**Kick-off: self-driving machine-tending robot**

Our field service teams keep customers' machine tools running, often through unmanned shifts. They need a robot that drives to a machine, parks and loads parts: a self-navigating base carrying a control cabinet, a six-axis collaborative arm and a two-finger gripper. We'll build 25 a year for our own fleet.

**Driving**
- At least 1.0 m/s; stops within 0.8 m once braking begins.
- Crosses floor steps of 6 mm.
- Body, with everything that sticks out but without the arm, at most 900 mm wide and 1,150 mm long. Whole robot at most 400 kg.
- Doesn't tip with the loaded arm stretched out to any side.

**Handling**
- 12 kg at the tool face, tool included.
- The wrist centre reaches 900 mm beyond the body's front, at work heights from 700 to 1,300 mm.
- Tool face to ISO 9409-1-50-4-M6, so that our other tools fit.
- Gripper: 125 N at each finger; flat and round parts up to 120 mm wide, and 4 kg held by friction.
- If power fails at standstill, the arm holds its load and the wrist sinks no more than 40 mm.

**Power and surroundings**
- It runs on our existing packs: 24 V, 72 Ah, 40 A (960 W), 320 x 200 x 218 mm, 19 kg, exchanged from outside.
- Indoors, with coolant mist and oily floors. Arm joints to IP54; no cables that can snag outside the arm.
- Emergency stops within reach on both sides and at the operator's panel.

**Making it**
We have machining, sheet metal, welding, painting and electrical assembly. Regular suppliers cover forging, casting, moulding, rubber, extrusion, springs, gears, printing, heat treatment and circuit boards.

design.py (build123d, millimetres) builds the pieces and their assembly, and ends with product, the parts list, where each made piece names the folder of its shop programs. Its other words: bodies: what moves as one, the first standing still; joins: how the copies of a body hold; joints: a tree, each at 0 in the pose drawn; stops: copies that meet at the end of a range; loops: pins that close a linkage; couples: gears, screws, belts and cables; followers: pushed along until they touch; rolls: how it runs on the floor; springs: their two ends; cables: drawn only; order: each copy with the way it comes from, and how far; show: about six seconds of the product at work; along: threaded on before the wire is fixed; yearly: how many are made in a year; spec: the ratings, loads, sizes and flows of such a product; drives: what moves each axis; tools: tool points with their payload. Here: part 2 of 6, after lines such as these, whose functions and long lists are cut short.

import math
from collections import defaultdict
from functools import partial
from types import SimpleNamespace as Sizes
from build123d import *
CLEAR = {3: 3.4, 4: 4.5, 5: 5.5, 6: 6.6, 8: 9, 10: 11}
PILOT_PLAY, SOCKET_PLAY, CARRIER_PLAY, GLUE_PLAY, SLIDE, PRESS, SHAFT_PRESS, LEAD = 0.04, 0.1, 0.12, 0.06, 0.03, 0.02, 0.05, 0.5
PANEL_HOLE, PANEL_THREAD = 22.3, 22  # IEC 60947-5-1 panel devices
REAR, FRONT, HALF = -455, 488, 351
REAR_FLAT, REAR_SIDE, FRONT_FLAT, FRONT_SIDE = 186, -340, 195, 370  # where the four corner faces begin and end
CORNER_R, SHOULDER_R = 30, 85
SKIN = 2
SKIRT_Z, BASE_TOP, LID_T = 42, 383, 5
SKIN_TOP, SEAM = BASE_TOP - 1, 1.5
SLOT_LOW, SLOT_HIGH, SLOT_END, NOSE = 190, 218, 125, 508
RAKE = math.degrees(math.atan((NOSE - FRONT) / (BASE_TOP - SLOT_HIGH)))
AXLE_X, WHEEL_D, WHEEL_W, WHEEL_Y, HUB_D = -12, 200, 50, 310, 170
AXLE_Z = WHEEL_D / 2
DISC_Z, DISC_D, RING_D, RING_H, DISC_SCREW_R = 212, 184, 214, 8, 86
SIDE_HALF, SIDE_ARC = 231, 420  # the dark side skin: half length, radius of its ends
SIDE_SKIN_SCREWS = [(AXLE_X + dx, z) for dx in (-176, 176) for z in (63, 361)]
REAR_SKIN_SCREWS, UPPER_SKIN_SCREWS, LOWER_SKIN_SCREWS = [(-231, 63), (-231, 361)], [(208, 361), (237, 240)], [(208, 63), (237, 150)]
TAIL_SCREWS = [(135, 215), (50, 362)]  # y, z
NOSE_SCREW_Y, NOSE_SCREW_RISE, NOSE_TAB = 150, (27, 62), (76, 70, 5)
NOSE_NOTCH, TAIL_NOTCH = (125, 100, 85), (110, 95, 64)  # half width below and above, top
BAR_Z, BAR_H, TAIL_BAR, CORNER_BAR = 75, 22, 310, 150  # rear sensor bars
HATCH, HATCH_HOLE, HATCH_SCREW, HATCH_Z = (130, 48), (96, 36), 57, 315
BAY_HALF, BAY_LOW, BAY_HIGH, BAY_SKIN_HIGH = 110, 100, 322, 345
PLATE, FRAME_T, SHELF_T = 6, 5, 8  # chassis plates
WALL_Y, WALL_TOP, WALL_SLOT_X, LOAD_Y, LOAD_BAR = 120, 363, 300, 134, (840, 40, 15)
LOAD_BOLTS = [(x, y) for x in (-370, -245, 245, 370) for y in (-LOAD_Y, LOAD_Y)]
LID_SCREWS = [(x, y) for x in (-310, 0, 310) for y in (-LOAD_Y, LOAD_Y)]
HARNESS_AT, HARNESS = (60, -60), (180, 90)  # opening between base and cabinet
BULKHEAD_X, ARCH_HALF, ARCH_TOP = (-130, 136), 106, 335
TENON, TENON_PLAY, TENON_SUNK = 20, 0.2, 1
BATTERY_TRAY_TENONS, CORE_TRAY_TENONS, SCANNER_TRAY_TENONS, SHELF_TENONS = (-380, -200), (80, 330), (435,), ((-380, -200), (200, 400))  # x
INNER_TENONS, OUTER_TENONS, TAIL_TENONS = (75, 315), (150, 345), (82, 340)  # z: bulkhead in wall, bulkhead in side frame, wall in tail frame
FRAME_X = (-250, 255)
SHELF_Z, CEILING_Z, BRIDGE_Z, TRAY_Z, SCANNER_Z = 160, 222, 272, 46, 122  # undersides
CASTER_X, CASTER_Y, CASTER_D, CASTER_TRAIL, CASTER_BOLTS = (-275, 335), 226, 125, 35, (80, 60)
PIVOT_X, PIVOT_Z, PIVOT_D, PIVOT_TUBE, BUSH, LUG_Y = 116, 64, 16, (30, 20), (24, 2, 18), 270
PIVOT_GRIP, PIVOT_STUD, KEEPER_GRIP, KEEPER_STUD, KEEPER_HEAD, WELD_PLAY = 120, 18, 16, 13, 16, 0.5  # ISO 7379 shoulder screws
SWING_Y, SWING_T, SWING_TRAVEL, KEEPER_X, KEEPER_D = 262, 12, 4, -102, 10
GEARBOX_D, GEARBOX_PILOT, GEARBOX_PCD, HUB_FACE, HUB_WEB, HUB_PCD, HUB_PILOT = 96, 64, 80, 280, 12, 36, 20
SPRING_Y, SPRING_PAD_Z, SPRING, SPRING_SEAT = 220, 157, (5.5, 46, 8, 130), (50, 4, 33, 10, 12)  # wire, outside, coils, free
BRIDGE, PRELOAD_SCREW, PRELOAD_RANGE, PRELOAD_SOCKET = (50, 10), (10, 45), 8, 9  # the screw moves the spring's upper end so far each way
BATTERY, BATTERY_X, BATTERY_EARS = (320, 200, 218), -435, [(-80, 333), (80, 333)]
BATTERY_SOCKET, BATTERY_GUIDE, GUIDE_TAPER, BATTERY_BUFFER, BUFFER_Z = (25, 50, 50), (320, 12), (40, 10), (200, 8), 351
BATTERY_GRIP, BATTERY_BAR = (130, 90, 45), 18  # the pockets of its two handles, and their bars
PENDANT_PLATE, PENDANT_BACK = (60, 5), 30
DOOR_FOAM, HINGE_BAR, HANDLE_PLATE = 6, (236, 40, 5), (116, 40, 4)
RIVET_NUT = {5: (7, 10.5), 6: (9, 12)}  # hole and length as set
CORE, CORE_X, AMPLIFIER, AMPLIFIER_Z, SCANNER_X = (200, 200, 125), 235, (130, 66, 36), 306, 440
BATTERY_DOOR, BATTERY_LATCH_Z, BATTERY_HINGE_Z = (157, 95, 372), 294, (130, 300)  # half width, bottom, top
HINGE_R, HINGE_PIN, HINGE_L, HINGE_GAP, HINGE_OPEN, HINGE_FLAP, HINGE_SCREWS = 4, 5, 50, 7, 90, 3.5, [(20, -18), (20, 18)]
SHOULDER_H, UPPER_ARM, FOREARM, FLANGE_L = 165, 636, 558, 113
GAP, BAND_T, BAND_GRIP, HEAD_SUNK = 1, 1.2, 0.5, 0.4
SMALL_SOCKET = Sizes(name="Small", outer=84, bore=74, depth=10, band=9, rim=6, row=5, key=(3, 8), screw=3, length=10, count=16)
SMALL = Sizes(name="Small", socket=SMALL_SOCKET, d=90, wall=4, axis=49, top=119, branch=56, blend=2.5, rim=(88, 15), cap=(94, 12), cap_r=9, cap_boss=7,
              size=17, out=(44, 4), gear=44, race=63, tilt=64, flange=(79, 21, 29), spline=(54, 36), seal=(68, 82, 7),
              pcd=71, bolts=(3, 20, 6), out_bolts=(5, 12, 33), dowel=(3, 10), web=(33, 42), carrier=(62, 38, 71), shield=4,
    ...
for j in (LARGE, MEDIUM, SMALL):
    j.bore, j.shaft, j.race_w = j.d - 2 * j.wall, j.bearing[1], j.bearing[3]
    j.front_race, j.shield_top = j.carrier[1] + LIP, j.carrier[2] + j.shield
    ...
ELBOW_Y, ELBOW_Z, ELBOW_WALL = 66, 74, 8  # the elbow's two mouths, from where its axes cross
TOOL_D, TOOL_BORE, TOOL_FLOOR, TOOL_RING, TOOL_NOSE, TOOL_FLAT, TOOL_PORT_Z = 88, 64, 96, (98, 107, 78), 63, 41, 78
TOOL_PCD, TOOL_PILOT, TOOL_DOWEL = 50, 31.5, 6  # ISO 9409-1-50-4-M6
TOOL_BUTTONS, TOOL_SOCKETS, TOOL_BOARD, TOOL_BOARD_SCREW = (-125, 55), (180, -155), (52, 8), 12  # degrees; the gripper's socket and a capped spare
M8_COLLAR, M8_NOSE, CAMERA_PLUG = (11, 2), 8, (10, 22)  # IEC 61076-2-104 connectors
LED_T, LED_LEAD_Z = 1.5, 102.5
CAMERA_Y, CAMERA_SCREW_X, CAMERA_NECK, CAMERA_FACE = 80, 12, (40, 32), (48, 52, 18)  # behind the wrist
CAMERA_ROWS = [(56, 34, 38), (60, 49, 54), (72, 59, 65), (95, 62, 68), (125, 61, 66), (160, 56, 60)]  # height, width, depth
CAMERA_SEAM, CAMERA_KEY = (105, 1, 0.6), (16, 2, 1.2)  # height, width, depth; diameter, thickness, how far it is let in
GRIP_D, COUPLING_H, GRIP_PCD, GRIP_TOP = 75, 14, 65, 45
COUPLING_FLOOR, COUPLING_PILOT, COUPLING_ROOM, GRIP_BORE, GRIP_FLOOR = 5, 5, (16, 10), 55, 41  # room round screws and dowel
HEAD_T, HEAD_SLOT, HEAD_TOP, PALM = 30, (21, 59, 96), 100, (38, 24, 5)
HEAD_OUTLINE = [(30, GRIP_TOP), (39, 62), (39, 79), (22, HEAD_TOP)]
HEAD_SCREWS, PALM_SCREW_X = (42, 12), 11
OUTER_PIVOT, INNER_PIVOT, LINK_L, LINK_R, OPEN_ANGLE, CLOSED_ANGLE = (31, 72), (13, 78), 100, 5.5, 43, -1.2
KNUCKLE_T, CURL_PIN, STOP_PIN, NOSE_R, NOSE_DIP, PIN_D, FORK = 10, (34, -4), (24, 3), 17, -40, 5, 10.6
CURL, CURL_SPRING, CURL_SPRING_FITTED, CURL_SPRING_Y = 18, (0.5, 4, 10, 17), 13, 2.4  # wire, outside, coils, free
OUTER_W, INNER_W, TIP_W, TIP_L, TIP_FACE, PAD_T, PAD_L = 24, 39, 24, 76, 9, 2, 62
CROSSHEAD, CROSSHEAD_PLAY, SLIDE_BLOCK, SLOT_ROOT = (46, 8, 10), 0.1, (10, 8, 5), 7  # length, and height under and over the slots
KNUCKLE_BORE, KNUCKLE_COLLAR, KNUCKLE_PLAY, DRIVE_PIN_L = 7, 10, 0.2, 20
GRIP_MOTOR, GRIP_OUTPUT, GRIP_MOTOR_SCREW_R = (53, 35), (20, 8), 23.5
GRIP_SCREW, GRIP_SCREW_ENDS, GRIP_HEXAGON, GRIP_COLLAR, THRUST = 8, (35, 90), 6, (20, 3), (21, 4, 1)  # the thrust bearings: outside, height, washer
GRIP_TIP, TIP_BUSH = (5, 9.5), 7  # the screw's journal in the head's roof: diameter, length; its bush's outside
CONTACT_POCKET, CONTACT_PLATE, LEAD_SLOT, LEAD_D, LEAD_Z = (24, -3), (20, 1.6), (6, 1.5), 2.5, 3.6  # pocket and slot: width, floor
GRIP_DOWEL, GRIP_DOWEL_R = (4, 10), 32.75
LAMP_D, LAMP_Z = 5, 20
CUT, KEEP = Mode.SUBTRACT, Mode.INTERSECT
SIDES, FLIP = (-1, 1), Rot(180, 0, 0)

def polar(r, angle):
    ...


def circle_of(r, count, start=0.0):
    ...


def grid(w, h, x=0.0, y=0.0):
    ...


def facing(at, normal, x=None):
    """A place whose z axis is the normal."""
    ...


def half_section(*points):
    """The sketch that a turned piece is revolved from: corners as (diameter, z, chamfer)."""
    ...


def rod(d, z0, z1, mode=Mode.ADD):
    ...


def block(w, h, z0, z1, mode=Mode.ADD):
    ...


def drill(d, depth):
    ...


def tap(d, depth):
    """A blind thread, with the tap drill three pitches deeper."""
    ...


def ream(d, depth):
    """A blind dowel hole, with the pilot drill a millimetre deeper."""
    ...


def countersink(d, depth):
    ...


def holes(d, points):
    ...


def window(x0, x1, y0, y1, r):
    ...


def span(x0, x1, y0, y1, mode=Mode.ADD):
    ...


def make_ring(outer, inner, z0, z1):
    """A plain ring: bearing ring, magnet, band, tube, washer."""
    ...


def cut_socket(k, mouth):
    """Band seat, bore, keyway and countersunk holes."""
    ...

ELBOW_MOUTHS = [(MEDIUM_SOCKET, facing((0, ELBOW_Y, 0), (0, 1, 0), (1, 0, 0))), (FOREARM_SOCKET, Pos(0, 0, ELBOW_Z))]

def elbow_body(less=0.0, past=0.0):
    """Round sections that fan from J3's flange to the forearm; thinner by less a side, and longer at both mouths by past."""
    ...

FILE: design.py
def make_elbow():
    with BuildPart() as elbow:
        add(elbow_body())
        add(elbow_room(), mode=CUT)
        for k, mouth in ELBOW_MOUTHS:
            cut_socket(k, mouth)
    return elbow.part


def elbow_room(past=1.0):
    return elbow_body(ELBOW_WALL, past)


TOOL_MOUTH = facing((0, 0, SMALL.axis + GAP), (0, 0, -1), (1, 0, 0))
TOOL_BOLTS, TOOL_DOWEL_AT = circle_of(TOOL_PCD / 2, 4, 45), (0, TOOL_PCD / 2)
CAMERA_PORT = facing((0, TOOL_FLAT, TOOL_PORT_Z), (0, 1, 0), (1, 0, 0))
TOOL_PLUG_ARM, TOOL_PLUG_L = facing((0, 0, 14), (1, 0, 0)), 20
LED_PORT = facing((0, -TOOL_RING[2] / 2, LED_LEAD_Z), (0, -1, 0))


def tool_port(angle):
    return Rot(0, 0, angle) * facing((TOOL_D / 2, 0, TOOL_PORT_Z), (1, 0, 0), (0, 0, 1))


def make_tool_flange():
    k, rear, (low, high, seat) = SMALL_SOCKET, SMALL.axis + GAP, TOOL_RING
    with BuildPart() as flange:
        revolve(half_section((TOOL_BORE, rear), (k.outer, rear), (k.outer, rear + k.band), (TOOL_D, rear + k.band, 1), (TOOL_D, low), (seat, low), (seat, high, LEAD), (TOOL_NOSE, high),
                             (TOOL_NOSE, FLANGE_L, LEAD), (TOOL_PILOT, FLANGE_L, LEAD), (TOOL_PILOT, FLANGE_L - 6), (12, FLANGE_L - 6), (12, TOOL_FLOOR), (TOOL_BORE, TOOL_FLOOR)), Axis.Z)
        cut_socket(k, TOOL_MOUTH)
        with Locations(*[(*p, FLANGE_L) for p in TOOL_BOLTS]):  # ISO 9409-1-50-4-M6
            tap(6, 9)
        with Locations((*TOOL_DOWEL_AT, FLANGE_L)):
            ream(TOOL_DOWEL - PRESS, 7)
        with Locations(*[facing((s * TOOL_BOARD_SCREW, 0, TOOL_FLOOR), (0, 0, -1)) for s in SIDES]):
            tap(3, 6)
        with Locations(CAMERA_PORT):
            block(TOOL_D, CAMERA_NECK[1] + 1, 0, 5, CUT)
            drill(8, 13)
            with Locations(*[(s * CAMERA_SCREW_X, 0) for s in SIDES]):
                drill(4, 13)
        with Locations(LED_PORT):
            drill(3, seat / 2)
        with Locations(*[tool_port(a) for a in (*TOOL_SOCKETS, *TOOL_BUTTONS)]):
            drill(8, 14)
    return flange.part


def make_light_ring():
    low, high, seat = TOOL_RING
    bore = seat + 2 * LED_T + 0.4
    with BuildPart() as ring:
        revolve(half_section((bore, low), (TOOL_D, low), (TOOL_D, high, 2), (bore, high)), Axis.Z)
    return ring.part


def make_led_strip():
    low, high, seat = TOOL_RING
    return make_ring(seat + 2 * LED_T, seat + GLUE_PLAY, low + 0.5, high - 0.5)


def camera_body(wall=0.0):
    rows = [(CAMERA_ROWS[0][0] + wall, *CAMERA_ROWS[0][1:]), (CAMERA_ROWS[1][0] + 0.7 * wall, *CAMERA_ROWS[1][1:]), *CAMERA_ROWS[2:]]
    with BuildPart() as body:
        for z, w, d in rows:
            with BuildSketch(Plane(origin=(0, CAMERA_Y, z))):
                RectangleRounded(w - 2 * wall, d - 2 * wall, 0.39 * w - wall)
        loft()
    return body.part


def make_camera_housing():
    rear, front, (seam, wide, deep) = CAMERA_ROWS[0][0], CAMERA_ROWS[-1][0], CAMERA_SEAM
    with BuildPart() as housing:
        add(camera_body())
        add(Pos(0, CAMERA_Y, seam) * Box(100, 100, wide, mode=Mode.PRIVATE) - camera_body(deep), mode=CUT)  # hood and barrel are sintered in one
        with Locations((0, CAMERA_Y, rear)):
            rod(CAMERA_KEY[0] + 0.4, 0, CAMERA_KEY[2], CUT)
            rod(5, 0, 5, CUT)
        with BuildSketch(Plane(CAMERA_PORT)):
            RectangleRounded(*CAMERA_NECK, 8)
        extrude(amount=24)
        add(camera_body(3) & Pos(0, CAMERA_Y, 0) * Box(100, 100, 2 * (front - 8), mode=Mode.PRIVATE), mode=CUT)
        with BuildSketch(Plane(origin=(0, CAMERA_Y, front))):
            RectangleRounded(CAMERA_FACE[0] + 0.4, CAMERA_FACE[1] + 0.4, CAMERA_FACE[2] + 0.2)
        extrude(amount=-5, mode=CUT)
        with BuildSketch(Plane(origin=(0, CAMERA_Y, front))):
            RectangleRounded(42, 46, 12)
        extrude(amount=-10, mode=CUT)
        with Locations(CAMERA_PORT):
            rod(M8_COLLAR[0] + 1, 0, 30, CUT)
            with Locations(*[(s * CAMERA_SCREW_X, 0) for s in SIDES]):
                rod(CLEAR[4], 0, 30, CUT)
                rod(8, 6, 80, CUT)
    return housing.part


def make_camera():
    """Colour camera with its lens, ring light and window."""
    front = CAMERA_ROWS[-1][0]
    with BuildPart() as camera:
        with BuildSketch(Plane.XY.offset(front - 5)):
            RectangleRounded(*CAMERA_FACE)
        extrude(amount=5)
        rod(26, front - 28, front - 5)
        block(29, 29, front - 58, front - 28)
        rod(20, front - 1.5, front, CUT)
    return camera.part


def make_tool_board():
    with BuildPart() as board:
        rod(TOOL_BOARD[0], -2, 0)
        block(16, 40, -TOOL_BOARD[1], -2)
        with Locations(*[(s * TOOL_BOARD_SCREW, 0) for s in SIDES]):
            rod(CLEAR[3], -2, 0, CUT)
    return board.part


def make_tool_button():
    with BuildPart() as button:
        revolve(half_section((0, -12), (8, -12), (8, 0), (11, 0), (11, 2, 0.8), (0, 2)), Axis.Z)
    return button.part


def make_tool_socket():
    """Screwed in while the tool flange is still open at the back, where its lead is plugged on the tool board."""
    collar, height = M8_COLLAR
    with BuildPart() as socket:
        revolve(half_section((0, -12), (8, -12), (8, 0), (collar, 0), (collar, height), (8, height), (8, M8_NOSE, LEAD), (0, M8_NOSE)), Axis.Z)
    return socket.part


def make_tool_plug():
    """The angled plug on the coupling's lead. Its coupling nut is drawn in one with it"""
    with BuildPart() as plug:
        revolve(half_section((0, M8_NOSE + 1), (8, M8_NOSE + 1), (8, M8_COLLAR[1]), (13, M8_COLLAR[1]), (13, 20, 2), (0, 20)), Axis.Z)
        with Locations(TOOL_PLUG_ARM):
            rod(10, 0, TOOL_PLUG_L)
    return plug.part


def make_socket_cap():
    with BuildPart() as cap:
        revolve(half_section((0, M8_NOSE + 1), (8, M8_NOSE + 1), (8, M8_COLLAR[1]), (M8_COLLAR[0], M8_COLLAR[1]), (M8_COLLAR[0], M8_NOSE + 2.5, 1), (0, M8_NOSE + 2.5)), Axis.Z)
    return cap.part


def make_camera_plug():
    d, end = CAMERA_PLUG
    with BuildPart() as plug:
        revolve(half_section((0, M8_NOSE + 1), (8, M8_NOSE + 1), (8, M8_COLLAR[1]), (d, M8_COLLAR[1]), (d, end, 2), (0, end)), Axis.Z)
    return plug.part


# ================================================================ gripper
GRIP_BOLTS, GRIP_DOWELS = grid(*polar(GRIP_PCD, 65)), circle_of(GRIP_DOWEL_R, 2, 15)
GRIP_BOLT_Z = GRIP_TOP - 8
LAMP_PORT = facing((0, -GRIP_D / 2, LAMP_Z), (0, -1, 0))
LINK_END = polar(LINK_L, 90 - OPEN_ANGLE)
NOSE_PIN = polar(NOSE_R, 180 + NOSE_DIP)
TIP_PIN = (OUTER_PIVOT[0] - INNER_PIVOT[0], OUTER_PIVOT[1] - INNER_PIVOT[1])
CROSSHEAD_Z = OUTER_PIVOT[1] + NOSE_PIN[1]
CROSSHEAD_TRAVEL = NOSE_PIN[1] - polar(NOSE_R, 180 + NOSE_DIP + OPEN_ANGLE - CLOSED_ANGLE)[1]
TIGHT, RUNNING = PIN_D - PRESS, PIN_D + 0.03
GRIP_MOTOR_REAR, GRIP_MOTOR_SCREWS = GRIP_FLOOR - GRIP_MOTOR[1], circle_of(GRIP_MOTOR_SCREW_R, 2, 90)
COLLAR_Z, THRUST_SEAT, GRIP_HEXAGON_L = GRIP_TOP + THRUST[1], THRUST[0] + 0.2, GRIP_TOP - 2 - GRIP_SCREW_ENDS[0]
THRUST_TOP, GRIP_THREAD = COLLAR_Z + GRIP_COLLAR[1] + THRUST[1], (GRIP_SCREW_ENDS[1], HEAD_SLOT[1])


def make_coupling():
    """The gripper's lead lies in its open slot and ends at spring contacts, so the gripper lifts off with no wire on it."""
    (pocket, floor), pilot = CONTACT_POCKET, TOOL_PILOT - PILOT_PLAY
    with BuildPart() as coupling:
        revolve(half_section((0, -COUPLING_PILOT), (pilot, -COUPLING_PILOT, LEAD), (pilot, 0), (GRIP_D, 0, LEAD), (GRIP_D, COUPLING_H, LEAD),
                             (GRIP_BORE, COUPLING_H, LEAD), (GRIP_BORE, COUPLING_FLOOR), (pocket, COUPLING_FLOOR, LEAD), (pocket, floor), (0, floor)), Axis.Z)
        with Locations(*[(*p, COUPLING_FLOOR) for p in TOOL_BOLTS]):  # ISO 9409-1-50-4-M6
            rod(COUPLING_ROOM[0], 0, COUPLING_H, CUT)
            countersink(6, COUPLING_FLOOR)
        with Locations(TOOL_DOWEL_AT):
            rod(TOOL_DOWEL + 0.03, 0, COUPLING_FLOOR, CUT)
            rod(COUPLING_ROOM[1], COUPLING_FLOOR, COUPLING_H, CUT)
        with Locations(*GRIP_BOLTS):
            rod(4, 0, COUPLING_H, CUT)
        with Locations(*[(*p, COUPLING_H) for p in GRIP_DOWELS]):
            ream(GRIP_DOWEL[0] - PRESS, GRIP_DOWEL[1] / 2)
        with Locations((-GRIP_D / 2, 0)):
            block(GRIP_D, LEAD_SLOT[0], LEAD_SLOT[1], COUPLING_H, CUT)
    return coupling.part


def make_lead_grommet():
    """Moulded on the lead; it fills the slot in the coupling's rim."""
    width, floor = LEAD_SLOT
    with BuildPart() as grommet:
        with BuildSketch(Plane.YZ.offset(0.5 - GRIP_D / 2)):
            span(-width / 2, width / 2, floor, COUPLING_H)
            holes(LEAD_D, [(0, LEAD_Z)])
        extrude(amount=8)
    return grommet.part


def make_spring_contacts():
    """Four sprung pins, drawn as pressed in by the gripper."""
    (pocket, floor), tips = CONTACT_POCKET, GRIP_MOTOR_REAR - CONTACT_PLATE[1]
    with BuildPart() as contacts:
        rod(pocket - GLUE_PLAY, floor, tips - 0.6)
        with Locations(*[(2.7 * k, 0) for k in range(4)]):
            rod(1.5, floor, tips)
    return contacts.part


def make_gripper_base():
    seat, hole = GRIP_MOTOR[0] + 0.1, CLEAR[GRIP_SCREW]
    with BuildPart() as base:
        revolve(half_section((GRIP_BORE, COUPLING_H, LEAD), (GRIP_D, COUPLING_H, LEAD), (GRIP_D, GRIP_TOP, 4), (hole, GRIP_TOP), (hole, GRIP_FLOOR),
                             (seat, GRIP_FLOOR), (seat, GRIP_FLOOR - 4), (GRIP_BORE, GRIP_FLOOR - 6)), Axis.Z)
        with Locations(*GRIP_BOLTS):
            rod(CLEAR[4], COUPLING_H, GRIP_TOP, CUT)
            rod(8, GRIP_BOLT_Z, GRIP_TOP, CUT)
        with Locations(*[Pos(*p, GRIP_FLOOR) * FLIP for p in grid(*HEAD_SCREWS)]):
            countersink(4, GRIP_TOP - GRIP_FLOOR)
        with Locations(*[(*p, GRIP_TOP) for p in GRIP_MOTOR_SCREWS]):
            countersink(3, GRIP_TOP - GRIP_FLOOR)
        with Locations(*[Pos(*p, COUPLING_H) * FLIP for p in GRIP_DOWELS]):
            ream(GRIP_DOWEL[0] + SLIDE, GRIP_DOWEL[1] / 2 + 1)
        with Locations(LAMP_PORT):
            drill(LAMP_D, (GRIP_D - GRIP_BORE) / 2 + 1)
    return base.part


def make_gripper_head():
    """The window's cheeks guide the crosshead and locate the knuckles. The screw's thrust bearings lie under its floor, so the grip's force stays within the head."""
    slot, low, high = HEAD_SLOT
    with BuildPart() as head:
        with BuildSketch(Plane.XZ) as side:
            Polygon(*HEAD_OUTLINE, *[(-x, z) for x, z in reversed(HEAD_OUTLINE)], align=None)
            fillet([v for v in side.vertices() if v.Y > GRIP_TOP + 1], 6)
            holes(TIGHT, [(s * OUTER_PIVOT[0], OUTER_PIVOT[1]) for s in SIDES])
            holes(RUNNING, [(s * INNER_PIVOT[0], INNER_PIVOT[1]) for s in SIDES])
        extrude(amount=HEAD_T / 2, both=True)
        with BuildSketch(Plane.YZ), Locations((0, (low + high) / 2)):
            RectangleRounded(slot, high - low, 5.2)
        extrude(amount=50, both=True, mode=CUT)
        rod(CLEAR[GRIP_SCREW], GRIP_TOP, low, CUT)
        rod(THRUST_SEAT, GRIP_TOP, THRUST_TOP + SLIDE, CUT)
        rod(TIP_BUSH, high, HEAD_TOP, CUT)
        with Locations(*grid(*HEAD_SCREWS)):
            rod(4, GRIP_TOP, low + 1, CUT)
        with Locations(*[(s * PALM_SCREW_X, 0) for s in SIDES]):
            rod(3, high - 1, HEAD_TOP, CUT)
    return head.part


def make_palm():
    with BuildPart() as palm:
        with BuildSketch():
            RectangleRounded(*PALM[:2], 4)
        extrude(amount=PALM[2])
        with Locations(*[(s * PALM_SCREW_X, 0, PALM[2]) for s in SIDES]):
            countersink(3, PALM[2])
    return palm.part


CROSSHEAD_W, CROSSHEAD_EDGE = HEAD_SLOT[0] - CROSSHEAD_PLAY, 2


def make_crosshead():
    """The lead screw's nut. It slides between the head's cheeks, which take the screw's torque, and the knuckles' blocks slide in its slots; all are greased."""
    length, under, over = CROSSHEAD
    with BuildPart() as crosshead:
        block(length, CROSSHEAD_W, -under, over)
        chamfer(crosshead.edges().filter_by(Axis.X), CROSSHEAD_EDGE)
        with BuildSketch(Plane.XZ), Locations(*[(s * length / 2, 0) for s in SIDES]):
            RectangleRounded(length - 2 * SLOT_ROOT, SLIDE_BLOCK[1] + 0.1, 2.6)
        extrude(amount=CROSSHEAD_W, both=True, mode=CUT)
        with BuildSketch(), Locations(*[(s * length / 2, 0) for s in SIDES]):
            RectangleRounded(length - 2 * SLOT_ROOT - 1, FORK, 2.6)
        extrude(amount=over, both=True, mode=CUT)
        rod(GRIP_SCREW, -under, over, CUT)
    return crosshead.part


def make_slide_block():
    """One is pressed on each end of a knuckle's drive pin. At the rated grip its flat bears on the bronze with 11 MPa."""
    return make_plate(*SLIDE_BLOCK, 1.5, [(TIGHT, [(0, 0)])])


def make_knuckle_bush():
    """Pressed into each side of a knuckle; the collars fill the head's window."""
    shank, deep, high = KNUCKLE_BORE + SHAFT_PRESS, 0.2 - KNUCKLE_T / 2, (HEAD_SLOT[0] - KNUCKLE_PLAY - KNUCKLE_T) / 2
    with BuildPart() as bush:
        revolve(half_section((RUNNING, deep), (shank, deep, 0.3), (shank, 0), (KNUCKLE_COLLAR, 0), (KNUCKLE_COLLAR, high, 0.3), (RUNNING, high)), Axis.Z)
    return bush.part


STOP_R, STOP_ANGLE = math.dist(STOP_PIN, CURL_PIN), math.degrees(math.atan2(STOP_PIN[1] - CURL_PIN[1], STOP_PIN[0] - CURL_PIN[0]))
SPRING_WAY = Pos(*STOP_PIN) * Rot(0, 0, STOP_ANGLE - 90 - CURL / 2)  # along the stop pin's travel
SPRING_END = PIN_D / 2 + CURL_SPRING_FITTED


def make_knuckle():
    """The outer finger's stop pin runs in the curved slot, and two springs lie side by side in the straight one."""
    with BuildPart() as knuckle:
        with BuildSketch(Plane.XZ) as side:
            Polygon(NOSE_PIN, (0, -2), CURL_PIN, (SPRING_WAY * Pos(SPRING_END + 2, 0)).position, (0, 2), align=None)
            offset(amount=4.8)
            fillet(side.vertices().sort_by_distance((0, 8))[0], 8)
            with Locations(NOSE_PIN):
                Circle(KNUCKLE_BORE / 2 + 2.5)
            holes(RUNNING, [CURL_PIN])
            holes(KNUCKLE_BORE, [(0, 0), NOSE_PIN])
            with BuildLine(mode=Mode.PRIVATE) as travel:
                CenterArc(CURL_PIN, STOP_R, STOP_ANGLE, -CURL)
            SlotArc(travel.edge(), PIN_D + 0.06, mode=CUT)
            with Locations(SPRING_WAY):
                span(0, SPRING_END, -CURL_SPRING[1] / 2 - 0.15, CURL_SPRING[1] / 2 + 0.15, CUT)
            with Locations(SPRING_WAY * Pos(SPRING_END - 1.6, 0)):  # clears the corners of the springs' seat
                SlotCenterToCenter(CURL_SPRING[1], 3.2, rotation=90, mode=CUT)
        extrude(amount=KNUCKLE_T / 2, both=True)
    return knuckle.part


def make_curl_spring():
    return make_ring(CURL_SPRING[1], CURL_SPRING[1] - 2 * CURL_SPRING[0], 0, CURL_SPRING_FITTED)


OUTER_FORKS = (22, LINK_END[1] - 15)  # heights between which the outer finger is solid


def make_outer_finger():
    with BuildPart() as finger:
        with BuildSketch(Plane.XZ):
            Polygon(STOP_PIN, CURL_PIN, LINK_END, (CURL_PIN[0] + 4, 14), align=None)
            offset(amount=LINK_R)
            holes(TIGHT, [STOP_PIN, CURL_PIN, LINK_END])
        extrude(amount=OUTER_W / 2, both=True)
        block(2 * LINK_L, FORK, -LINK_L, OUTER_FORKS[0], CUT)
        block(2 * LINK_L, FORK, OUTER_FORKS[1], LINK_L, CUT)
    return finger.part


INNER_FORKS = (44, LINK_L - 24)


def make_inner_link():
    """Straddles the head at z = 0 and the fingertip at its far end."""
    with BuildPart() as link:
        with BuildSketch(Plane.XZ):
            with Locations((0, LINK_L / 2)):
                SlotCenterToCenter(LINK_L, 2 * LINK_R, rotation=90)
            holes(TIGHT, [(0, 0), (0, LINK_L)])
        extrude(amount=INNER_W / 2, both=True)
        with BuildSketch(Plane.YZ):
            with Locations((0, INNER_FORKS[0] - 40)):
                RectangleRounded(HEAD_T + 0.6, 80, 5.2)
            with Locations((0, INNER_FORKS[1] + 20)):
                SlotOverall(40, FORK, rotation=90)
            for s in SIDES:
                Polygon((s * INNER_W / 2, INNER_FORKS[0] + 4), (s * TIP_W / 2, INNER_FORKS[1]), (s * TIP_W / 2, 2 * LINK_L), (s * INNER_W / 2, 2 * LINK_L), align=None)
        extrude(amount=LINK_R + 1, both=True, mode=CUT)
    return link.part


TIP_SHOULDER = 8


def make_fingertip():
    with BuildPart() as tip:
        with BuildSketch(Plane.XZ) as side:
            Polygon((-TIP_FACE, TIP_L), (-TIP_FACE, TIP_SHOULDER), (-5, -5), (TIP_PIN[0] + 5, TIP_PIN[1] - 8), (TIP_PIN[0] + 7, TIP_PIN[1] + 4), (-2, 20), (-4, TIP_L), align=None)
            fillet([v for v in side.vertices() if v.Y < 0 or v.Y == 20], 4)
            holes(RUNNING, [(0, 0), TIP_PIN])
        extrude(amount=TIP_W / 2, both=True)
        with Locations(*[(0, s * (KNUCKLE_T + TIP_W) / 2) for s in SIDES]):
            block(80, TIP_W, -30, TIP_SHOULDER, CUT)
    return tip.part


def make_finger_pad():
    with BuildPart() as pad:
        with BuildSketch():
            RectangleRounded(PAD_L, TIP_W, 2)
        extrude(amount=PAD_T)
        with GridLocations(6, 1, 9, 1):  # grooves that let coolant out
            block(1.5, TIP_W + 2, PAD_T / 2, PAD_T, CUT)
    return pad.part


def make_grip_motor():
    """From its front face back: one planetary stage inside the stator of a flat outrunner, then encoder and driver."""
    (d, length), (hub, deep) = GRIP_MOTOR, GRIP_OUTPUT
    with BuildPart() as motor:
        revolve(half_section((0, -length), (d, -length, 1), (d, 0, LEAD), (hub + 0.1, 0), (hub + 0.1, -deep), (0, -deep)), Axis.Z)
        with Locations(*GRIP_MOTOR_SCREWS):
            drill(3, 6)
    return motor.part


def make_grip_output():
    """Turns the screw by a hexagon, which passes no thrust."""
    hub, deep = GRIP_OUTPUT
    with BuildPart() as output:
        rod(hub, -deep, -0.3)
        with BuildSketch():
            RegularPolygon((GRIP_HEXAGON + 0.1) / 2, 6, major_radius=False)
        extrude(amount=1 - deep, mode=CUT)
    return output.part


def make_lamp():
    """A light pipe over the status LED in the actuator's side."""
    inner = 1 - (GRIP_D - GRIP_MOTOR[0]) / 2
    with BuildPart() as lamp:
        revolve(half_section((0, inner), (LAMP_D - GLUE_PLAY, inner, 0.3), (LAMP_D - GLUE_PLAY, 0), (LAMP_D + 1, 0), (LAMP_D + 1, 1, 0.6), (0, 1)), Axis.Z)
    return lamp.part


def make_grip_screw():
    """Its collar lies between two thrust bearings, and its tip runs in a bush."""
    (low, high), (collar, t), (tip, length), d = GRIP_SCREW_ENDS, GRIP_COLLAR, GRIP_TIP, GRIP_SCREW
    with BuildPart() as screw:
        with BuildSketch(Plane.XY.offset(low)):
            Circle(d)
            RegularPolygon(GRIP_HEXAGON / 2, 6, major_radius=False, mode=CUT)
        flats = extrude(amount=GRIP_HEXAGON_L, mode=Mode.PRIVATE)
        revolve(half_section((0, low), (d, low, 1), (d, COLLAR_Z), (collar, COLLAR_Z, 0.3), (collar, COLLAR_Z + t, 0.3), (d, COLLAR_Z + t), (d, high, 0.8),
                             (tip, high), (tip, high + length, LEAD), (0, high + length)), Axis.Z)
        add(flats, mode=CUT)
    return screw.part


def make_thrust_ring(moving):
    """The housing washer stands on z = 0; needles and shaft washer are drawn as one ring."""
    d, height, washer = THRUST
    return make_ring(d - 0.4, GRIP_SCREW + SLIDE, washer, height) if moving else make_ring(d, GRIP_SCREW + 0.4, 0, washer)


# ================================================================ the plan and its faces
def plan(inset=0.0):
    left = [(FRONT, FRONT_FLAT), (FRONT_SIDE, HALF), (REAR_SIDE, HALF), (REAR, REAR_FLAT)]
    with BuildSketch() as outline:
        Polygon(*left, *[(x, -y) for x, y in reversed(left)], align=None)
        corners = outline.vertices()
        fillet([v for v in corners if round(v.X) != FRONT_SIDE], CORNER_R)
        fillet([v for v in outline.vertices() if round(v.X) == FRONT_SIDE], SHOULDER_R)
        if inset:
            offset(amount=-inset)
    return outline.sketch


def wrap():
    """The section of a sheet that is bent round the plan."""
    with BuildSketch() as sheet:
        add(plan())
        add(plan(SKIN), mode=CUT)
    return sheet.sketch


def on_side(s, x, z, y=HALF):
    return facing((x, s * y, z), (0, s, 0), (-s, 0, 0))


def on_rear(y, z, x=REAR):
    return facing((x, y, z), (-1, 0, 0), (0, -1, 0))


def on_front(y, z, x=FRONT):
    return facing((x, y, z), (1, 0, 0), (0, 1, 0))


def on_corner(front, s, z):
    """The middle of a corner face; z points out and y up."""
    a, b = (Vector(FRONT, s * FRONT_FLAT, z), Vector(FRONT_SIDE, s * HALF, z)) if front else (Vector(REAR, s * REAR_FLAT, z), Vector(REAR_SIDE, s * HALF, z))
    along = (b - a).normalized() * (s if front else -s)
    return facing(a + (b - a) * (0.42 if front else 0.5), along.cross(Vector(0, 0, 1)), along)


def nose(up):
    """The raked face above (1) or below (-1) the scanner's slot."""
    return Pos(NOSE, 0, SLOT_HIGH if up > 0 else SLOT_LOW) * Rot(0, -up * RAKE, 0)


def nose_screws(up):
    return [nose(up) * on_front(s * NOSE_SCREW_Y, up * rise, 0) for s in SIDES for rise in NOSE_SCREW_RISE]


def side_lens(grow=0.0):
    """The dark side skin's two arcs, as (x, z)."""
    with BuildSketch() as lens:
        for s in SIDES:
            with Locations(Pos(AXLE_X + s * (SIDE_ARC - SIDE_HALF), DISC_Z) * Rot(0, 0, 90)):
                Circle(SIDE_ARC + grow, mode=Mode.ADD if s < 0 else KEEP)
    return lens.sketch


def make_plate(w, h, t, r=0, bores=()):
    """A flat rectangle with holes: (diameter, points)."""
    with BuildPart() as plate:
        with BuildSketch():
            RectangleRounded(w, h, r) if r else Rectangle(w, h)
            for d, points in bores:
                holes(d, points)
        extrude(amount=t)
    return plate.part


def mirrored(points):
    return [(s * a, b) for a, b in points for s in SIDES]


# ================================================================ base: skins
BATTERY_HINGES = [facing((REAR - HINGE_R, -BATTERY_DOOR[0] - HINGE_GAP, z), (0, 0, 1), (0, 1, 0)) for z in BATTERY_HINGE_Z]


def hinge_screws(hinge):
    return [hinge * facing((u, -HINGE_R, z), (0, 1, 0)) for u, z in HINGE_SCREWS]


def make_rear_skin(s):
    low, high, top = TAIL_NOTCH
    with BuildPart() as skin:
        extrude(Pos(0, 0, SKIRT_Z) * wrap(), SKIN_TOP - SKIRT_Z)
        with Locations((AXLE_X - 300, s * (SEAM / 2 + 200))):
            block(600, 400, 0, BASE_TOP, KEEP)
        extrude(Plane.XZ * side_lens(SEAM), 400, both=True, mode=CUT)
        with BuildSketch(Plane.YZ.offset(REAR)):
            span(-BAY_HALF - 2, BAY_HALF + 2, BAR_Z, BAY_SKIN_HIGH)
            with Locations((0, BAR_Z)):
                Rectangle(TAIL_BAR + 1, BAR_H + 1)
            Polygon((low, SKIRT_Z), (high, top), (-high, top), (-low, SKIRT_Z), align=None)
        extrude(amount=2 * SKIN, mode=CUT)
        with BuildSketch(Plane(on_corner(False, s, BAR_Z))):
            Rectangle(CORNER_BAR + 1, BAR_H + 1)
            if s > 0:
                with Locations((0, HATCH_Z - BAR_Z)):
                    RectangleRounded(*HATCH_HOLE, 5)
                    with GridLocations(2 * HATCH_SCREW, 1, 2, 1):
                        Circle(RIVET_NUT[5][0] / 2)
        extrude(amount=-2 * SKIN, mode=CUT)
        with Locations(*[on_side(s, *p) for p in REAR_SKIN_SCREWS], *[on_rear(s * y, z) for y, z in TAIL_SCREWS]):
            drill(CLEAR[5], 2 * SKIN)
        if s < 0:
            with Locations(*[p for hinge in BATTERY_HINGES for p in hinge_screws(hinge)]):
                drill(CLEAR[3], 3 * SKIN)
    return skin.part

def make_front_skin(up):
    low, high, top = NOSE_NOTCH
    with BuildPart() as skin:
        extrude(nose(up) * Pos(-FRONT, 0, 0) * wrap(), 260, both=True)
        with Locations((AXLE_X + 300, 0)):
            block(600, 800, *((SLOT_HIGH, SKIN_TOP) if up > 0 else (SKIRT_Z, SLOT_LOW)), KEEP)
        extrude(Plane.XZ * side_lens(SEAM), 400, both=True, mode=CUT)
        if up < 0:
            with BuildSketch(Plane.YZ.offset(FRONT - 10)) as notch:
                Polygon((low, SKIRT_Z - 1), (high, top), (-high, top), (-low, SKIRT_Z - 1), align=None)
                fillet(notch.vertices().group_by(Axis.Y)[-1], 12)
            extrude(amount=40, mode=CUT)
        with Locations(*nose_screws(up), *[on_side(s, *p) for s in SIDES for p in (UPPER_SKIN_SCREWS if up > 0 else LOWER_SKIN_SCREWS)]):
            drill(CLEAR[5], 2 * SKIN)
    return skin.part


LED_RING, DIFFUSER = (DISC_D + 18, DISC_D + 2, 1.6), 1.2  # outside, inside, height; the wall over it
DISC_SCREWS, DISC_LEAD, BEZEL_FLOOR = circle_of(DISC_SCREW_R, 3, 90), (0, sum(LED_RING[:2]) / 4), 1.5


def make_side_skin():
    with BuildPart() as skin:
        with BuildSketch():
            add(side_lens())
            span(-HALF, HALF, SKIRT_Z, SKIN_TOP, KEEP)
            with Locations((SLOT_END + 100, (SLOT_LOW + SLOT_HIGH) / 2)):
                SlotOverall(200, SLOT_HIGH - SLOT_LOW, mode=CUT)
            holes(CLEAR[5], SIDE_SKIN_SCREWS)
            with Locations((AXLE_X, DISC_Z)):
                holes(CLEAR[3], DISC_SCREWS)
                holes(8, [DISC_LEAD])
        extrude(amount=SKIN)
    return skin.part


def make_light_bezel():
    """Its sloping face is a thin diffuser, with the LEDs right behind it."""
    crown, foot, seat = DISC_D + 5, 1.5, DISC_D + 0.6
    slope = (RING_H - foot) / (RING_D - crown) * 2
    under, side = DIFFUSER * math.hypot(1, slope), 2 * DIFFUSER
    with BuildPart() as bezel:
        revolve(half_section((DISC_D - 24, 0), (RING_D, 0), (RING_D, foot), (crown, RING_H), (seat, RING_H), (seat, RING_H - SKIN), (DISC_D - 24, RING_H - SKIN)), Axis.Z)
        revolve(half_section((DISC_D - 1, 0), (RING_D - side, 0), (RING_D - side, foot + slope * DIFFUSER - under), (crown, RING_H - under), (seat + side, RING_H - under),
                             (seat + side, RING_H - SKIN - DIFFUSER), (DISC_D - 1, RING_H - SKIN - DIFFUSER)), Axis.Z, mode=CUT)
        with Locations(*DISC_SCREWS):
            rod(CLEAR[3], 0, RING_H, CUT)
        with BuildSketch(Plane.XY.offset(BEZEL_FLOOR)), Locations(*DISC_SCREWS):  # nut pockets
            RegularPolygon(2.95, 6, major_radius=False)
        extrude(amount=RING_H, mode=CUT)
    return bezel.part


def make_disc(d, t, hole=0):
    with BuildPart() as disc:
        with BuildSketch():
            Circle(d / 2)
            if hole:
                Circle(hole / 2, mode=CUT)
        extrude(amount=t)
    return disc.part


def make_light_disc():
    return make_disc(DISC_D, SKIN)


def make_status_light():
    outer, inner, height = LED_RING
    return make_disc(outer, height, inner)


def make_battery_door():
    half, low, high = BATTERY_DOOR
    return make_plate(2 * half, high - low, SKIN, 4, [(PANEL_HOLE, [(0, BATTERY_LATCH_Z - (low + high) / 2)])])


def make_door_buffer():
    """Squeezed by a third, it keeps the latch's cam pressed on the frame."""
    return make_plate(*BATTERY_BUFFER, DOOR_FOAM)


LATCH_REACH, LATCH_SQUARE, CAM_T, CAM_RAMP = 36, 8, 4, (6, 3)


def make_latch_cam():
    """The ramps on its edges draw the door onto its foam."""
    run, rise = CAM_RAMP
    with BuildPart() as cam:
        with BuildSketch():
            with Locations((0, (LATCH_REACH - 10) / 2)):
                SlotOverall(LATCH_REACH + 10, 20, rotation=90)
            Rectangle(LATCH_SQUARE + 0.2, LATCH_SQUARE + 0.2, mode=CUT)
        extrude(amount=CAM_T)
        with BuildSketch(Plane.XZ.offset(-12)):
            for s in SIDES:
                Polygon((s * (10 - run), CAM_T), (s * 10, CAM_T - rise), (s * 10, CAM_T), align=None)
        extrude(amount=-LATCH_REACH, mode=CUT)
    return cam.part


# ================================================================ base: chassis
FRAME_Y, TAIL_X, LID_Z = HALF - SKIN - FRAME_T, REAR + SKIN + FRAME_T, BASE_TOP - LID_T
AMPLIFIER_SCREWS = [(AXLE_X + s * 50, AMPLIFIER_Z) for s in SIDES]
WALL_WINDOW, BULKHEAD_WINDOW, BAR_LEAD, GROMMET = (155, 275, 245, 340), (150, 300, 297, 345), (-425, 72), (14, 8, 16)
CORE_SCREWS, CONTACT_SCREWS = grid(CORE[0] + 20, 150, CORE_X), [(90, s * 45) for s in SIDES]
SCANNER_SCREWS, LOW_LASER_SCREWS = [(SCANNER_X, s * 76) for s in SIDES], [(SCANNER_X, s * 38) for s in SIDES]


def tenon(x, y, plate, along_x=True):
    """On an edge through (x, y); it ends a little inside the plate that it enters, and is plug welded there."""
    size = TENON, 2 * (plate - TENON_SUNK)
    with Locations((x, y)):
        Rectangle(*(size if along_x else size[::-1]))


def mortise(x, y, t, along_x=True):
    """For the tenon of a plate t thick, whose lower or rear face passes through (x, y)."""
    size = TENON + TENON_PLAY, t + TENON_PLAY
    with Locations((x, y + t / 2) if along_x else (x + t / 2, y)):
        Rectangle(*(size if along_x else size[::-1]), mode=CUT)


def behind_nose(z):
    """Where the nose tabs' backs lie at the height z."""
    rake = math.radians(RAKE)
    return NOSE - (SKIN + NOSE_TAB[2]) / math.cos(rake) - max(z - SLOT_HIGH, SLOT_LOW - z) * math.tan(rake), z


def make_chassis_wall():
    with BuildPart() as wall:
        with BuildSketch():
            Polygon((TAIL_X, TRAY_Z), (400, TRAY_Z), (440, 112), behind_nose(112), behind_nose(SLOT_LOW - 6), (WALL_SLOT_X, SLOT_LOW - 6), (WALL_SLOT_X, CEILING_Z),
                    behind_nose(CEILING_Z), behind_nose(298), (470, WALL_TOP), (TAIL_X, WALL_TOP), align=None)
            window(AXLE_X - 52, AXLE_X + 52, 0, SHELF_Z, 30)
            window(*WALL_WINDOW, 15)
            window(-400, -210, 200, 320, 25)
            window(WALL_WINDOW[0], 285, 75, 140, 15)
            for z in TAIL_TENONS:
                tenon(TAIL_X, z, FRAME_T, False)
            for places, z, t in ((BATTERY_TRAY_TENONS, BAY_LOW - PLATE, PLATE), (CORE_TRAY_TENONS, TRAY_Z, PLATE), (SCANNER_TRAY_TENONS, SCANNER_Z, PLATE), (sum(SHELF_TENONS, ()), SHELF_Z, SHELF_T)):
                for x in places:
                    mortise(x, z, t)
            for x in BULKHEAD_X:
                for z in INNER_TENONS:
                    mortise(x, z, PLATE, False)
            holes(BOSS_SPIGOT + 0.3, [(PIVOT_X, PIVOT_Z)])
            holes(GROMMET[0], [BAR_LEAD])
            holes(CLEAR[5], AMPLIFIER_SCREWS)
        extrude(amount=PLATE)
    return wall.part


def make_grommet():
    hole, bore, lips = GROMMET
    with BuildPart() as grommet:
        revolve(half_section((bore, 2, 0.8), (lips + 2, 2, 0.8), (lips + 2, 0), (hole, 0), (hole, -PLATE), (lips, -PLATE), (hole - 1, -PLATE - 3), (bore, -PLATE - 3, 0.8)), Axis.Z)
    return grommet.part


def make_bulkhead():
    """Has the mortises of both lugs, so that one piece serves before and behind the wheel."""
    with BuildPart() as bulkhead:
        with BuildSketch():
            span(WALL_Y, FRAME_Y, TRAY_Z, WALL_TOP)
            window(*BULKHEAD_WINDOW, 15)
            window(150, 225, 75, 140, 15)
            for y, heights, t in ((WALL_Y, INNER_TENONS, PLATE), (FRAME_Y, OUTER_TENONS, FRAME_T)):
                for z in heights:
                    tenon(y, z, t, False)
            mortise(LUG_Y, PIVOT_Z, PLATE, False)
            mortise(KEEPER_SEAT - SWING_T, AXLE_Z, SWING_T, False)
            mortise(SPRING_Y, BRIDGE_Z, BRIDGE[1])
        extrude(amount=PLATE)
    return bulkhead.part


def make_side_frame():
    with BuildPart() as frame:
        with BuildSketch():
            span(*FRAME_X, TRAY_Z, LID_Z - 1)
            window(AXLE_X - ARCH_HALF, AXLE_X + ARCH_HALF, 0, ARCH_TOP, 20)
            window(SLOT_END - 4, FRAME_X[1] + 30, SLOT_LOW - 2, SLOT_HIGH + 2, 8)
            window(AXLE_X, PIVOT_X + 15, 0, PIVOT_Z + 15, 10)
            for x in BULKHEAD_X:
                for z in OUTER_TENONS:
                    mortise(x, z, PLATE, False)
            holes(5, SIDE_SKIN_SCREWS + REAR_SKIN_SCREWS + UPPER_SKIN_SCREWS + LOWER_SKIN_SCREWS)
        extrude(amount=FRAME_T)
    return frame.part


TAIL_BAR_SCREWS = mirrored([(TAIL_BAR / 2 - 12, BAR_Z)])


def make_tail_frame():
    with BuildPart() as frame:
        with BuildSketch():
            span(-170, 170, BAR_Z - 12, LID_Z - 1)
            window(-BAY_HALF, BAY_HALF, BAY_LOW - 1, BAY_HIGH, 3)
            window(-101, 101, BAR_Z - 6, BAR_Z + 8, 3)
            for y in (-WALL_Y, WALL_Y - PLATE):
                for z in TAIL_TENONS:
                    mortise(y, z, PLATE, False)
            holes(5, mirrored(TAIL_SCREWS) + BATTERY_EARS)
            holes(3, TAIL_BAR_SCREWS + [(p.position.Y, p.position.Z) for hinge in BATTERY_HINGES for p in hinge_screws(hinge)])
        extrude(amount=FRAME_T)
    return frame.part


def make_shelf(front, t, caster=True):
    """Carries a caster, which is screwed on from below; a thinner one is the ceiling of the scanner's slot."""
    with BuildPart() as shelf:
        with BuildSketch():
            with Locations((10 * front, 0)):
                add(plan(SKIN + FRAME_T))
            span(*((BULKHEAD_X[1] + PLATE, NOSE) if front else (REAR, BULKHEAD_X[0])), WALL_Y, HALF, KEEP)
            if caster:
                holes(8, grid(*CASTER_BOLTS, CASTER_X[front], CASTER_Y))
                for x in SHELF_TENONS[front]:
                    tenon(x, WALL_Y, PLATE)
        extrude(amount=t)
    return shelf.part


def make_rear_shelf():
    return make_shelf(False, SHELF_T)


def make_front_shelf():
    return make_shelf(True, SHELF_T)


def make_slot_ceiling():
    return make_shelf(True, 3, False)


BAY_W = 2 * (WALL_Y - PLATE)


def make_tray(x0, x1, tenons, bores):
    with BuildPart() as tray:
        with BuildSketch():
            span(x0, x1, -BAY_W / 2, BAY_W / 2)
            for x in tenons:
                for s in SIDES:
                    tenon(x, s * BAY_W / 2, PLATE)
            for d, points in bores:
                holes(d, points)
        extrude(amount=PLATE)
    return tray.part


SOCKET_X = BATTERY_X + BATTERY[0] + BATTERY_SOCKET[0] / 2
SOCKET_SCREWS = [(SOCKET_X, s * 36) for s in SIDES]


def make_battery_tray():
    return make_tray(TAIL_X, SOCKET_X + 20, BATTERY_TRAY_TENONS, [(5, SOCKET_SCREWS)])


def make_battery_guide():
    """Its taper leads the battery in from anywhere in the tail frame's window. It is welded along its outer edge only."""
    (length, width), (run, rise), y = BATTERY_GUIDE, GUIDE_TAPER, BATTERY[1] / 2 + 1
    with BuildPart() as guide:
        with BuildSketch(), Locations((TAIL_X, y)):
            Polygon((0, rise), (run, 0), (length, 0), (length, width), (0, width), align=None)
        extrude(amount=PLATE)
    return guide.part


def make_core_tray():
    return make_tray(60, 375, CORE_TRAY_TENONS, [(5, CORE_SCREWS + CONTACT_SCREWS), (36, [(90, 0)])])


def make_scanner_tray():
    return make_tray(380, FRONT, SCANNER_TRAY_TENONS, [(5, SCANNER_SCREWS + LOW_LASER_SCREWS)])


BRIDGE_X = (BULKHEAD_X[0] + PLATE, BULKHEAD_X[1])


def make_spring_bridge():
    with BuildPart() as bridge:
        with BuildSketch():
            span(*BRIDGE_X, -BRIDGE[0] / 2, BRIDGE[0] / 2)
            for x in BRIDGE_X:
                tenon(x, 0, PLATE, False)
            holes(PRELOAD_SCREW[0], [(AXLE_X, 0)])
        extrude(amount=BRIDGE[1])
    return bridge.part


def make_lug(reach, hole, t):
    """Stands out from a bulkhead at x = 0."""
    with BuildPart() as lug:
        with BuildSketch():
            span(0, reach, -18, 18)
            tenon(0, 0, PLATE, False)
            with Locations((reach, 0)):
                Circle(18)
            holes(hole, [(reach, 0)])
        extrude(amount=t)
    return lug.part


def make_pivot_lug():
    """Reamed after welding, in line with the pivot boss."""
    return make_lug(BRIDGE_X[1] - PIVOT_X, PIVOT_D + SLIDE, PLATE)


def make_keeper_lug():
    return make_lug(KEEPER_X - BRIDGE_X[0], 8, SWING_T)


BOSS_END, BOSS_SPIGOT = LUG_Y + PLATE + WELD_PLAY - PIVOT_GRIP, 12


def make_pivot_boss():
    """Stands on the wall at z = 0, and takes the pivot screw's thread."""
    length = BOSS_END - WALL_Y
    with BuildPart() as boss:
        revolve(half_section((0, 1 - PLATE), (BOSS_SPIGOT, 1 - PLATE, LEAD), (BOSS_SPIGOT, 0), (PIVOT_TUBE[0], 0, LEAD), (PIVOT_TUBE[0], length, LEAD), (0, length)), Axis.Z)
        with Locations((0, 0, length)):
            tap(12, PIVOT_STUD + 3)
    return boss.part


PENDANT, PENDANT_PLATE_H = on_corner(False, 1, HATCH_Z) * Pos(0, 0, -PENDANT_BACK), HATCH_Z + PENDANT_PLATE[0] / 2 - SHELF_Z - SHELF_T


def make_pendant_plate():
    """Stands on the left rear shelf, and holds the drive pendant's socket behind the service hatch."""
    width, t = PENDANT_PLATE
    with BuildPart() as plate:
        with BuildSketch():
            span(-width / 2, width / 2, width / 2 - PENDANT_PLATE_H, width / 2)
            holes(PANEL_HOLE, [(0, 0)])
        extrude(amount=t)
    return plate.part


def make_nose_tab():
    return make_plate(*NOSE_TAB, 3, [(5, [(0, s * (NOSE_SCREW_RISE[1] - NOSE_SCREW_RISE[0]) / 2) for s in SIDES])])


def make_load_bar():
    return make_plate(*LOAD_BAR, 0, [(10, [(x, 0) for x, y in LOAD_BOLTS if y > 0]), (5, [(x, 0) for x, y in LID_SCREWS if y > 0])])


def make_lid():
    with BuildPart() as lid:
        with BuildSketch():
            add(plan(2 * SKIN))
            holes(CLEAR[10], LOAD_BOLTS)
            with Locations(HARNESS_AT):
                RectangleRounded(*HARNESS, 20, mode=CUT)
        extrude(amount=LID_T)
        with Locations(*[(*p, LID_T) for p in LID_SCREWS]):
            countersink(5, LID_T)
    return lid.part


# ================================================================ base: drive units
SWING_L, SWING_RISE, KEEPER_L = PIVOT_X - AXLE_X, AXLE_Z - PIVOT_Z, PIVOT_X - KEEPER_X
KEEPER_R, KEEPER_ANGLE = math.hypot(KEEPER_L, SWING_RISE), math.degrees(math.atan2(SWING_RISE, KEEPER_L))
GEARBOX_BOLTS, HUB_BOLTS = circle_of(GEARBOX_PCD / 2, 4, 45), circle_of(HUB_PCD / 2, 6)
KEEPER_SEAT = SWING_Y - SWING_T / 2 - KEEPER_GRIP / 2
PIVOT_TUBE_L = LUG_Y - BOSS_END - 2 * BUSH[1] - 2 * WELD_PLAY


def make_swing_arm():
    """The pivot is the origin; a keeper screw in the curved slot ends the travel. The wheel trails, so that braking draws the chassis down onto its casters.
    The pivot lies as low as the chassis allows: a force at the tread changes the tyre's load by half of itself."""
    pad, play = SPRING_PAD_Z - PIVOT_Z, 2 * WELD_PLAY
    half = SWING_TRAVEL - math.degrees((play - 0.1) / KEEPER_R)
    with BuildPart() as arm:
        with BuildSketch() as side:
            Polygon((0, -18), (SWING_L + 45, -18), (KEEPER_L + 19, SWING_RISE - 32), (KEEPER_L + 10, SWING_RISE + 32), (SWING_L + 45, pad), (SWING_L - 45, pad), (0, 18), align=None)
            fillet([v for v in side.vertices() if v.X > 1], 8)
            with BuildLine(mode=Mode.PRIVATE) as travel:
                CenterArc((0, 0), KEEPER_R, KEEPER_ANGLE - half, 2 * half)
            SlotArc(travel.edge(), KEEPER_D + 2 * play, mode=CUT)
            holes(PIVOT_TUBE[0] + 0.2, [(0, 0)])
            with Locations((SWING_L, SWING_RISE)):
                Circle(GEARBOX_PILOT / 2 + 0.15, mode=CUT)
                holes(CLEAR[6], GEARBOX_BOLTS)
        extrude(amount=SWING_T)
    return arm.part


def make_pivot_tube():
    with BuildPart() as tube:
        revolve(half_section((PIVOT_TUBE[1], 0, LEAD), (PIVOT_TUBE[0], 0, LEAD), (PIVOT_TUBE[0], PIVOT_TUBE_L, LEAD), (PIVOT_TUBE[1], PIVOT_TUBE_L, LEAD)), Axis.Z)
    return tube.part


SPRING_PAD = (70, 2 * (SWING_Y - SPRING_Y))


def make_spring_pad():
    return make_plate(*SPRING_PAD, PLATE, 4, [(SPRING_SEAT[4] + 0.2, [(0, 0)])])


def make_spring_seat():
    d, t, boss, height, peg = SPRING_SEAT
    with BuildPart() as seat:
        revolve(half_section((0, -PLATE + 1), (peg, -PLATE + 1, LEAD), (peg, 0), (d, 0, LEAD), (d, t, LEAD), (boss, t), (boss, t + height, 2), (0, t + height)), Axis.Z)
    return seat.part


def make_spring_plate():
    """The spring's upper seat; the preload screw's tip stands in it."""
    d, t, boss, height, _ = SPRING_SEAT
    hole, floor = PRELOAD_SCREW[0] + 0.4, PRELOAD_SOCKET - t
    with BuildPart() as plate:
        revolve(half_section((0, floor), (hole, floor), (hole, -t, LEAD), (d, -t, LEAD), (d, 0, LEAD), (boss, 0), (boss, height, 2), (0, height)), Axis.Z)
    return plate.part


def make_hexagon_bolt(d, length, flats, height):
    with BuildPart() as bolt:
        with BuildSketch():
            RegularPolygon(flats / 2, 6, major_radius=False)
        extrude(amount=height)
        revolve(half_section((0, -length), (d, -length, d / 10), (d, 0), (0, 0)), Axis.Z)
    return bolt.part


SPRING_LOW, SPRING_HIGH = SPRING_PAD_Z + PLATE + SPRING_SEAT[1], BRIDGE_Z - PRELOAD_RANGE - SPRING_SEAT[1]
SPRING_FITTED, PRELOAD_HEAD = SPRING_HIGH - SPRING_LOW, SPRING_HIGH + SPRING_SEAT[1] - PRELOAD_SOCKET + PRELOAD_SCREW[1]


def make_wheel_spring():
    """17.5 N/mm, 650 N as fitted, and set by 140 N each way through the wheel arch. The tyre carries 745 N, and keeps 625 N in a stop at its rated 240 N:
    that asks a friction of 0.38."""
    return make_ring(SPRING[1], SPRING[1] - 2 * SPRING[0], 0, SPRING_FITTED)


def make_wheel_hub():
    low, high = WHEEL_Y - WHEEL_W / 2 - HUB_FACE, WHEEL_Y + WHEEL_W / 2 - HUB_FACE
    with BuildPart() as hub:
        revolve(half_section((HUB_PILOT, 0, LEAD), (56, 0), (56, low), (HUB_D, low, 1), (HUB_D, high, 1), (HUB_D - 16, high, 1), (HUB_D - 16, HUB_WEB, 5), (HUB_PILOT, HUB_WEB)), Axis.Z)
        with Locations(*HUB_BOLTS):
            rod(CLEAR[6], 0, HUB_WEB, CUT)
    return hub.part


def make_tyre():
    with BuildPart() as tyre:
        rod(WHEEL_D, -WHEEL_W / 2, WHEEL_W / 2)
        fillet(tyre.edges().filter_by(GeomType.CIRCLE), 5)
        rod(HUB_D + GLUE_PLAY, -WHEEL_W, WHEEL_W, CUT)
    return tyre.part


def make_wheel_motor():
    """Planetary gearbox, motor, brake and encoder, inward from the mounting face."""
    with BuildPart() as motor:
        rod(GEARBOX_PILOT, 0, SWING_T)
        rod(GEARBOX_D, -84, 0)
        with BuildSketch(Plane.XY.offset(-84)):
            RectangleRounded(80, 80, 10)
        extrude(amount=-100)
        rod(76, -229, -184)
        with Locations(*[(0, s * 42) for s in SIDES]):
            block(26, 12, -180, -155)
        rod(50.4, -20, SWING_T, CUT)
        with Locations(*GEARBOX_BOLTS):
            drill(6, 12)
    return motor.part


HUB_RISE = HUB_FACE - SWING_Y + SWING_T


def make_wheel_output():
    with BuildPart() as output:
        rod(50, -20, HUB_RISE)
        rod(HUB_PILOT - PILOT_PLAY, HUB_RISE, HUB_RISE + 5)
        with Locations(*[(*p, HUB_RISE) for p in HUB_BOLTS]):
            drill(6, 12)
    return output.part


def make_bush():
    with BuildPart() as bush:
        revolve(half_section((PIVOT_D + 0.05, -BUSH[2]), (PIVOT_TUBE[1] + 0.04, -BUSH[2], LEAD), (PIVOT_TUBE[1] + 0.04, 0), (BUSH[0], 0), (BUSH[0], BUSH[1]), (PIVOT_D + 0.05, BUSH[1])), Axis.Z)
    return bush.part


def make_shoulder_screw(d, length, thread, stud, head):
    with BuildPart() as screw:
        revolve(half_section((0, -length - stud), (thread, -length - stud, 0.8), (thread, -length), (d, -length), (d, 0), (head, 0), (head, 0.7 * d, 1), (0, 0.7 * d)), Axis.Z)
        with BuildSketch(Plane.XY.offset(0.7 * d)):
            RegularPolygon(d / 4, 6, major_radius=False)
        extrude(amount=-0.4 * d, mode=CUT)
    return screw.part


CASTER_AXLE, CASTER_PLATE = (-CASTER_TRAIL, 0, CASTER_D / 2 - SHELF_Z), (105, 85, 4)


def make_caster_plate():
    with BuildPart() as plate:
        add(Pos(0, 0, -CASTER_PLATE[2]) * make_plate(*CASTER_PLATE, 8, [(CLEAR[8], grid(*CASTER_BOLTS))]))
        rod(60, -17, -CASTER_PLATE[2])
        rod(16, -29, -17)
    return plate.part


def make_caster_fork():
    with BuildPart() as fork:
        rod(64, -30, -17)
        with BuildSketch(Plane.XZ):
            Polygon((-28, -30), (CASTER_AXLE[0] - 14, CASTER_AXLE[2]), (CASTER_AXLE[0] + 14, CASTER_AXLE[2]), (24, -30), align=None)
            with Locations(CASTER_AXLE[::2]):
                Circle(14)
                Circle(7.55, mode=CUT)
        extrude(amount=7, both=True)
        rod(16.1, -29, -17, CUT)
    return fork.part


def make_caster_wheels():
    with BuildPart() as wheels:
        for s in SIDES:
            with Locations((0, 0, s * 20)):
                Cylinder(CASTER_D / 2, 25)
        fillet(wheels.edges().filter_by(GeomType.CIRCLE), 6)
        rod(15, -20, 20)
    return wheels.part


# ================================================================ base: bought electrics
def make_battery():
    length, width, height = BATTERY
    with BuildPart() as battery:
        with Locations((length / 2, 0)):
            block(length, width, 0, height)
        for face in (on_rear(0, height / 2, 0), Pos(length / 2, 0, height)):  # a handle to pull it by, and one to carry it by
            with BuildSketch(Plane(face)):
                RectangleRounded(*BATTERY_GRIP[:2], 10)
            extrude(amount=-BATTERY_GRIP[2], mode=CUT)
            with Locations(face * Pos(0, 0, -1 - BATTERY_BAR / 2) * Rot(0, 90, 0)):
                Cylinder(BATTERY_BAR / 2, BATTERY_GRIP[0] + 2)
        for y, z in BATTERY_EARS:
            with BuildSketch(Plane.XZ.offset(-y)):
                span(REAR - BATTERY_X, 0, height - 18, height)
                span(REAR - BATTERY_X, REAR + SKIN - BATTERY_X, height, z - BAY_LOW + 8)
            extrude(amount=12, both=True)
            with Locations(on_rear(y, z - BAY_LOW, REAR - BATTERY_X)):
                drill(CLEAR[5], SKIN)
    return battery.part


def make_unit(w, d, h, feet, hole):
    """A boxed unit on a foot plate with screw holes."""
    with BuildPart() as unit:
        block(w, d, 0, h)
        fillet(unit.edges().filter_by(Axis.Z), 4)
        with BuildSketch():
            Rectangle(2 * max(x for x, y in feet) + 20, 2 * max(y for x, y in feet) + 20)
            holes(hole, feet)
        extrude(amount=3)
    return unit.part


def make_battery_socket():
    """The battery plugs into it as it is pushed home."""
    return make_unit(*BATTERY_SOCKET, [(0, y) for x, y in SOCKET_SCREWS], CLEAR[5])


def make_core():
    return make_unit(*CORE, [(x - CORE_X, y) for x, y in CORE_SCREWS], CLEAR[5])


def make_amplifier():
    w, h, d = AMPLIFIER
    with BuildPart() as amplifier:
        block(w, h, 0, d)
        with GridLocations(1, 10, 1, 6):
            block(w - 30, 5, d - 8, d, CUT)
        with Locations(*[(x - AXLE_X, 0) for x, z in AMPLIFIER_SCREWS]):
            rod(5, 0, 10, CUT)
    return amplifier.part
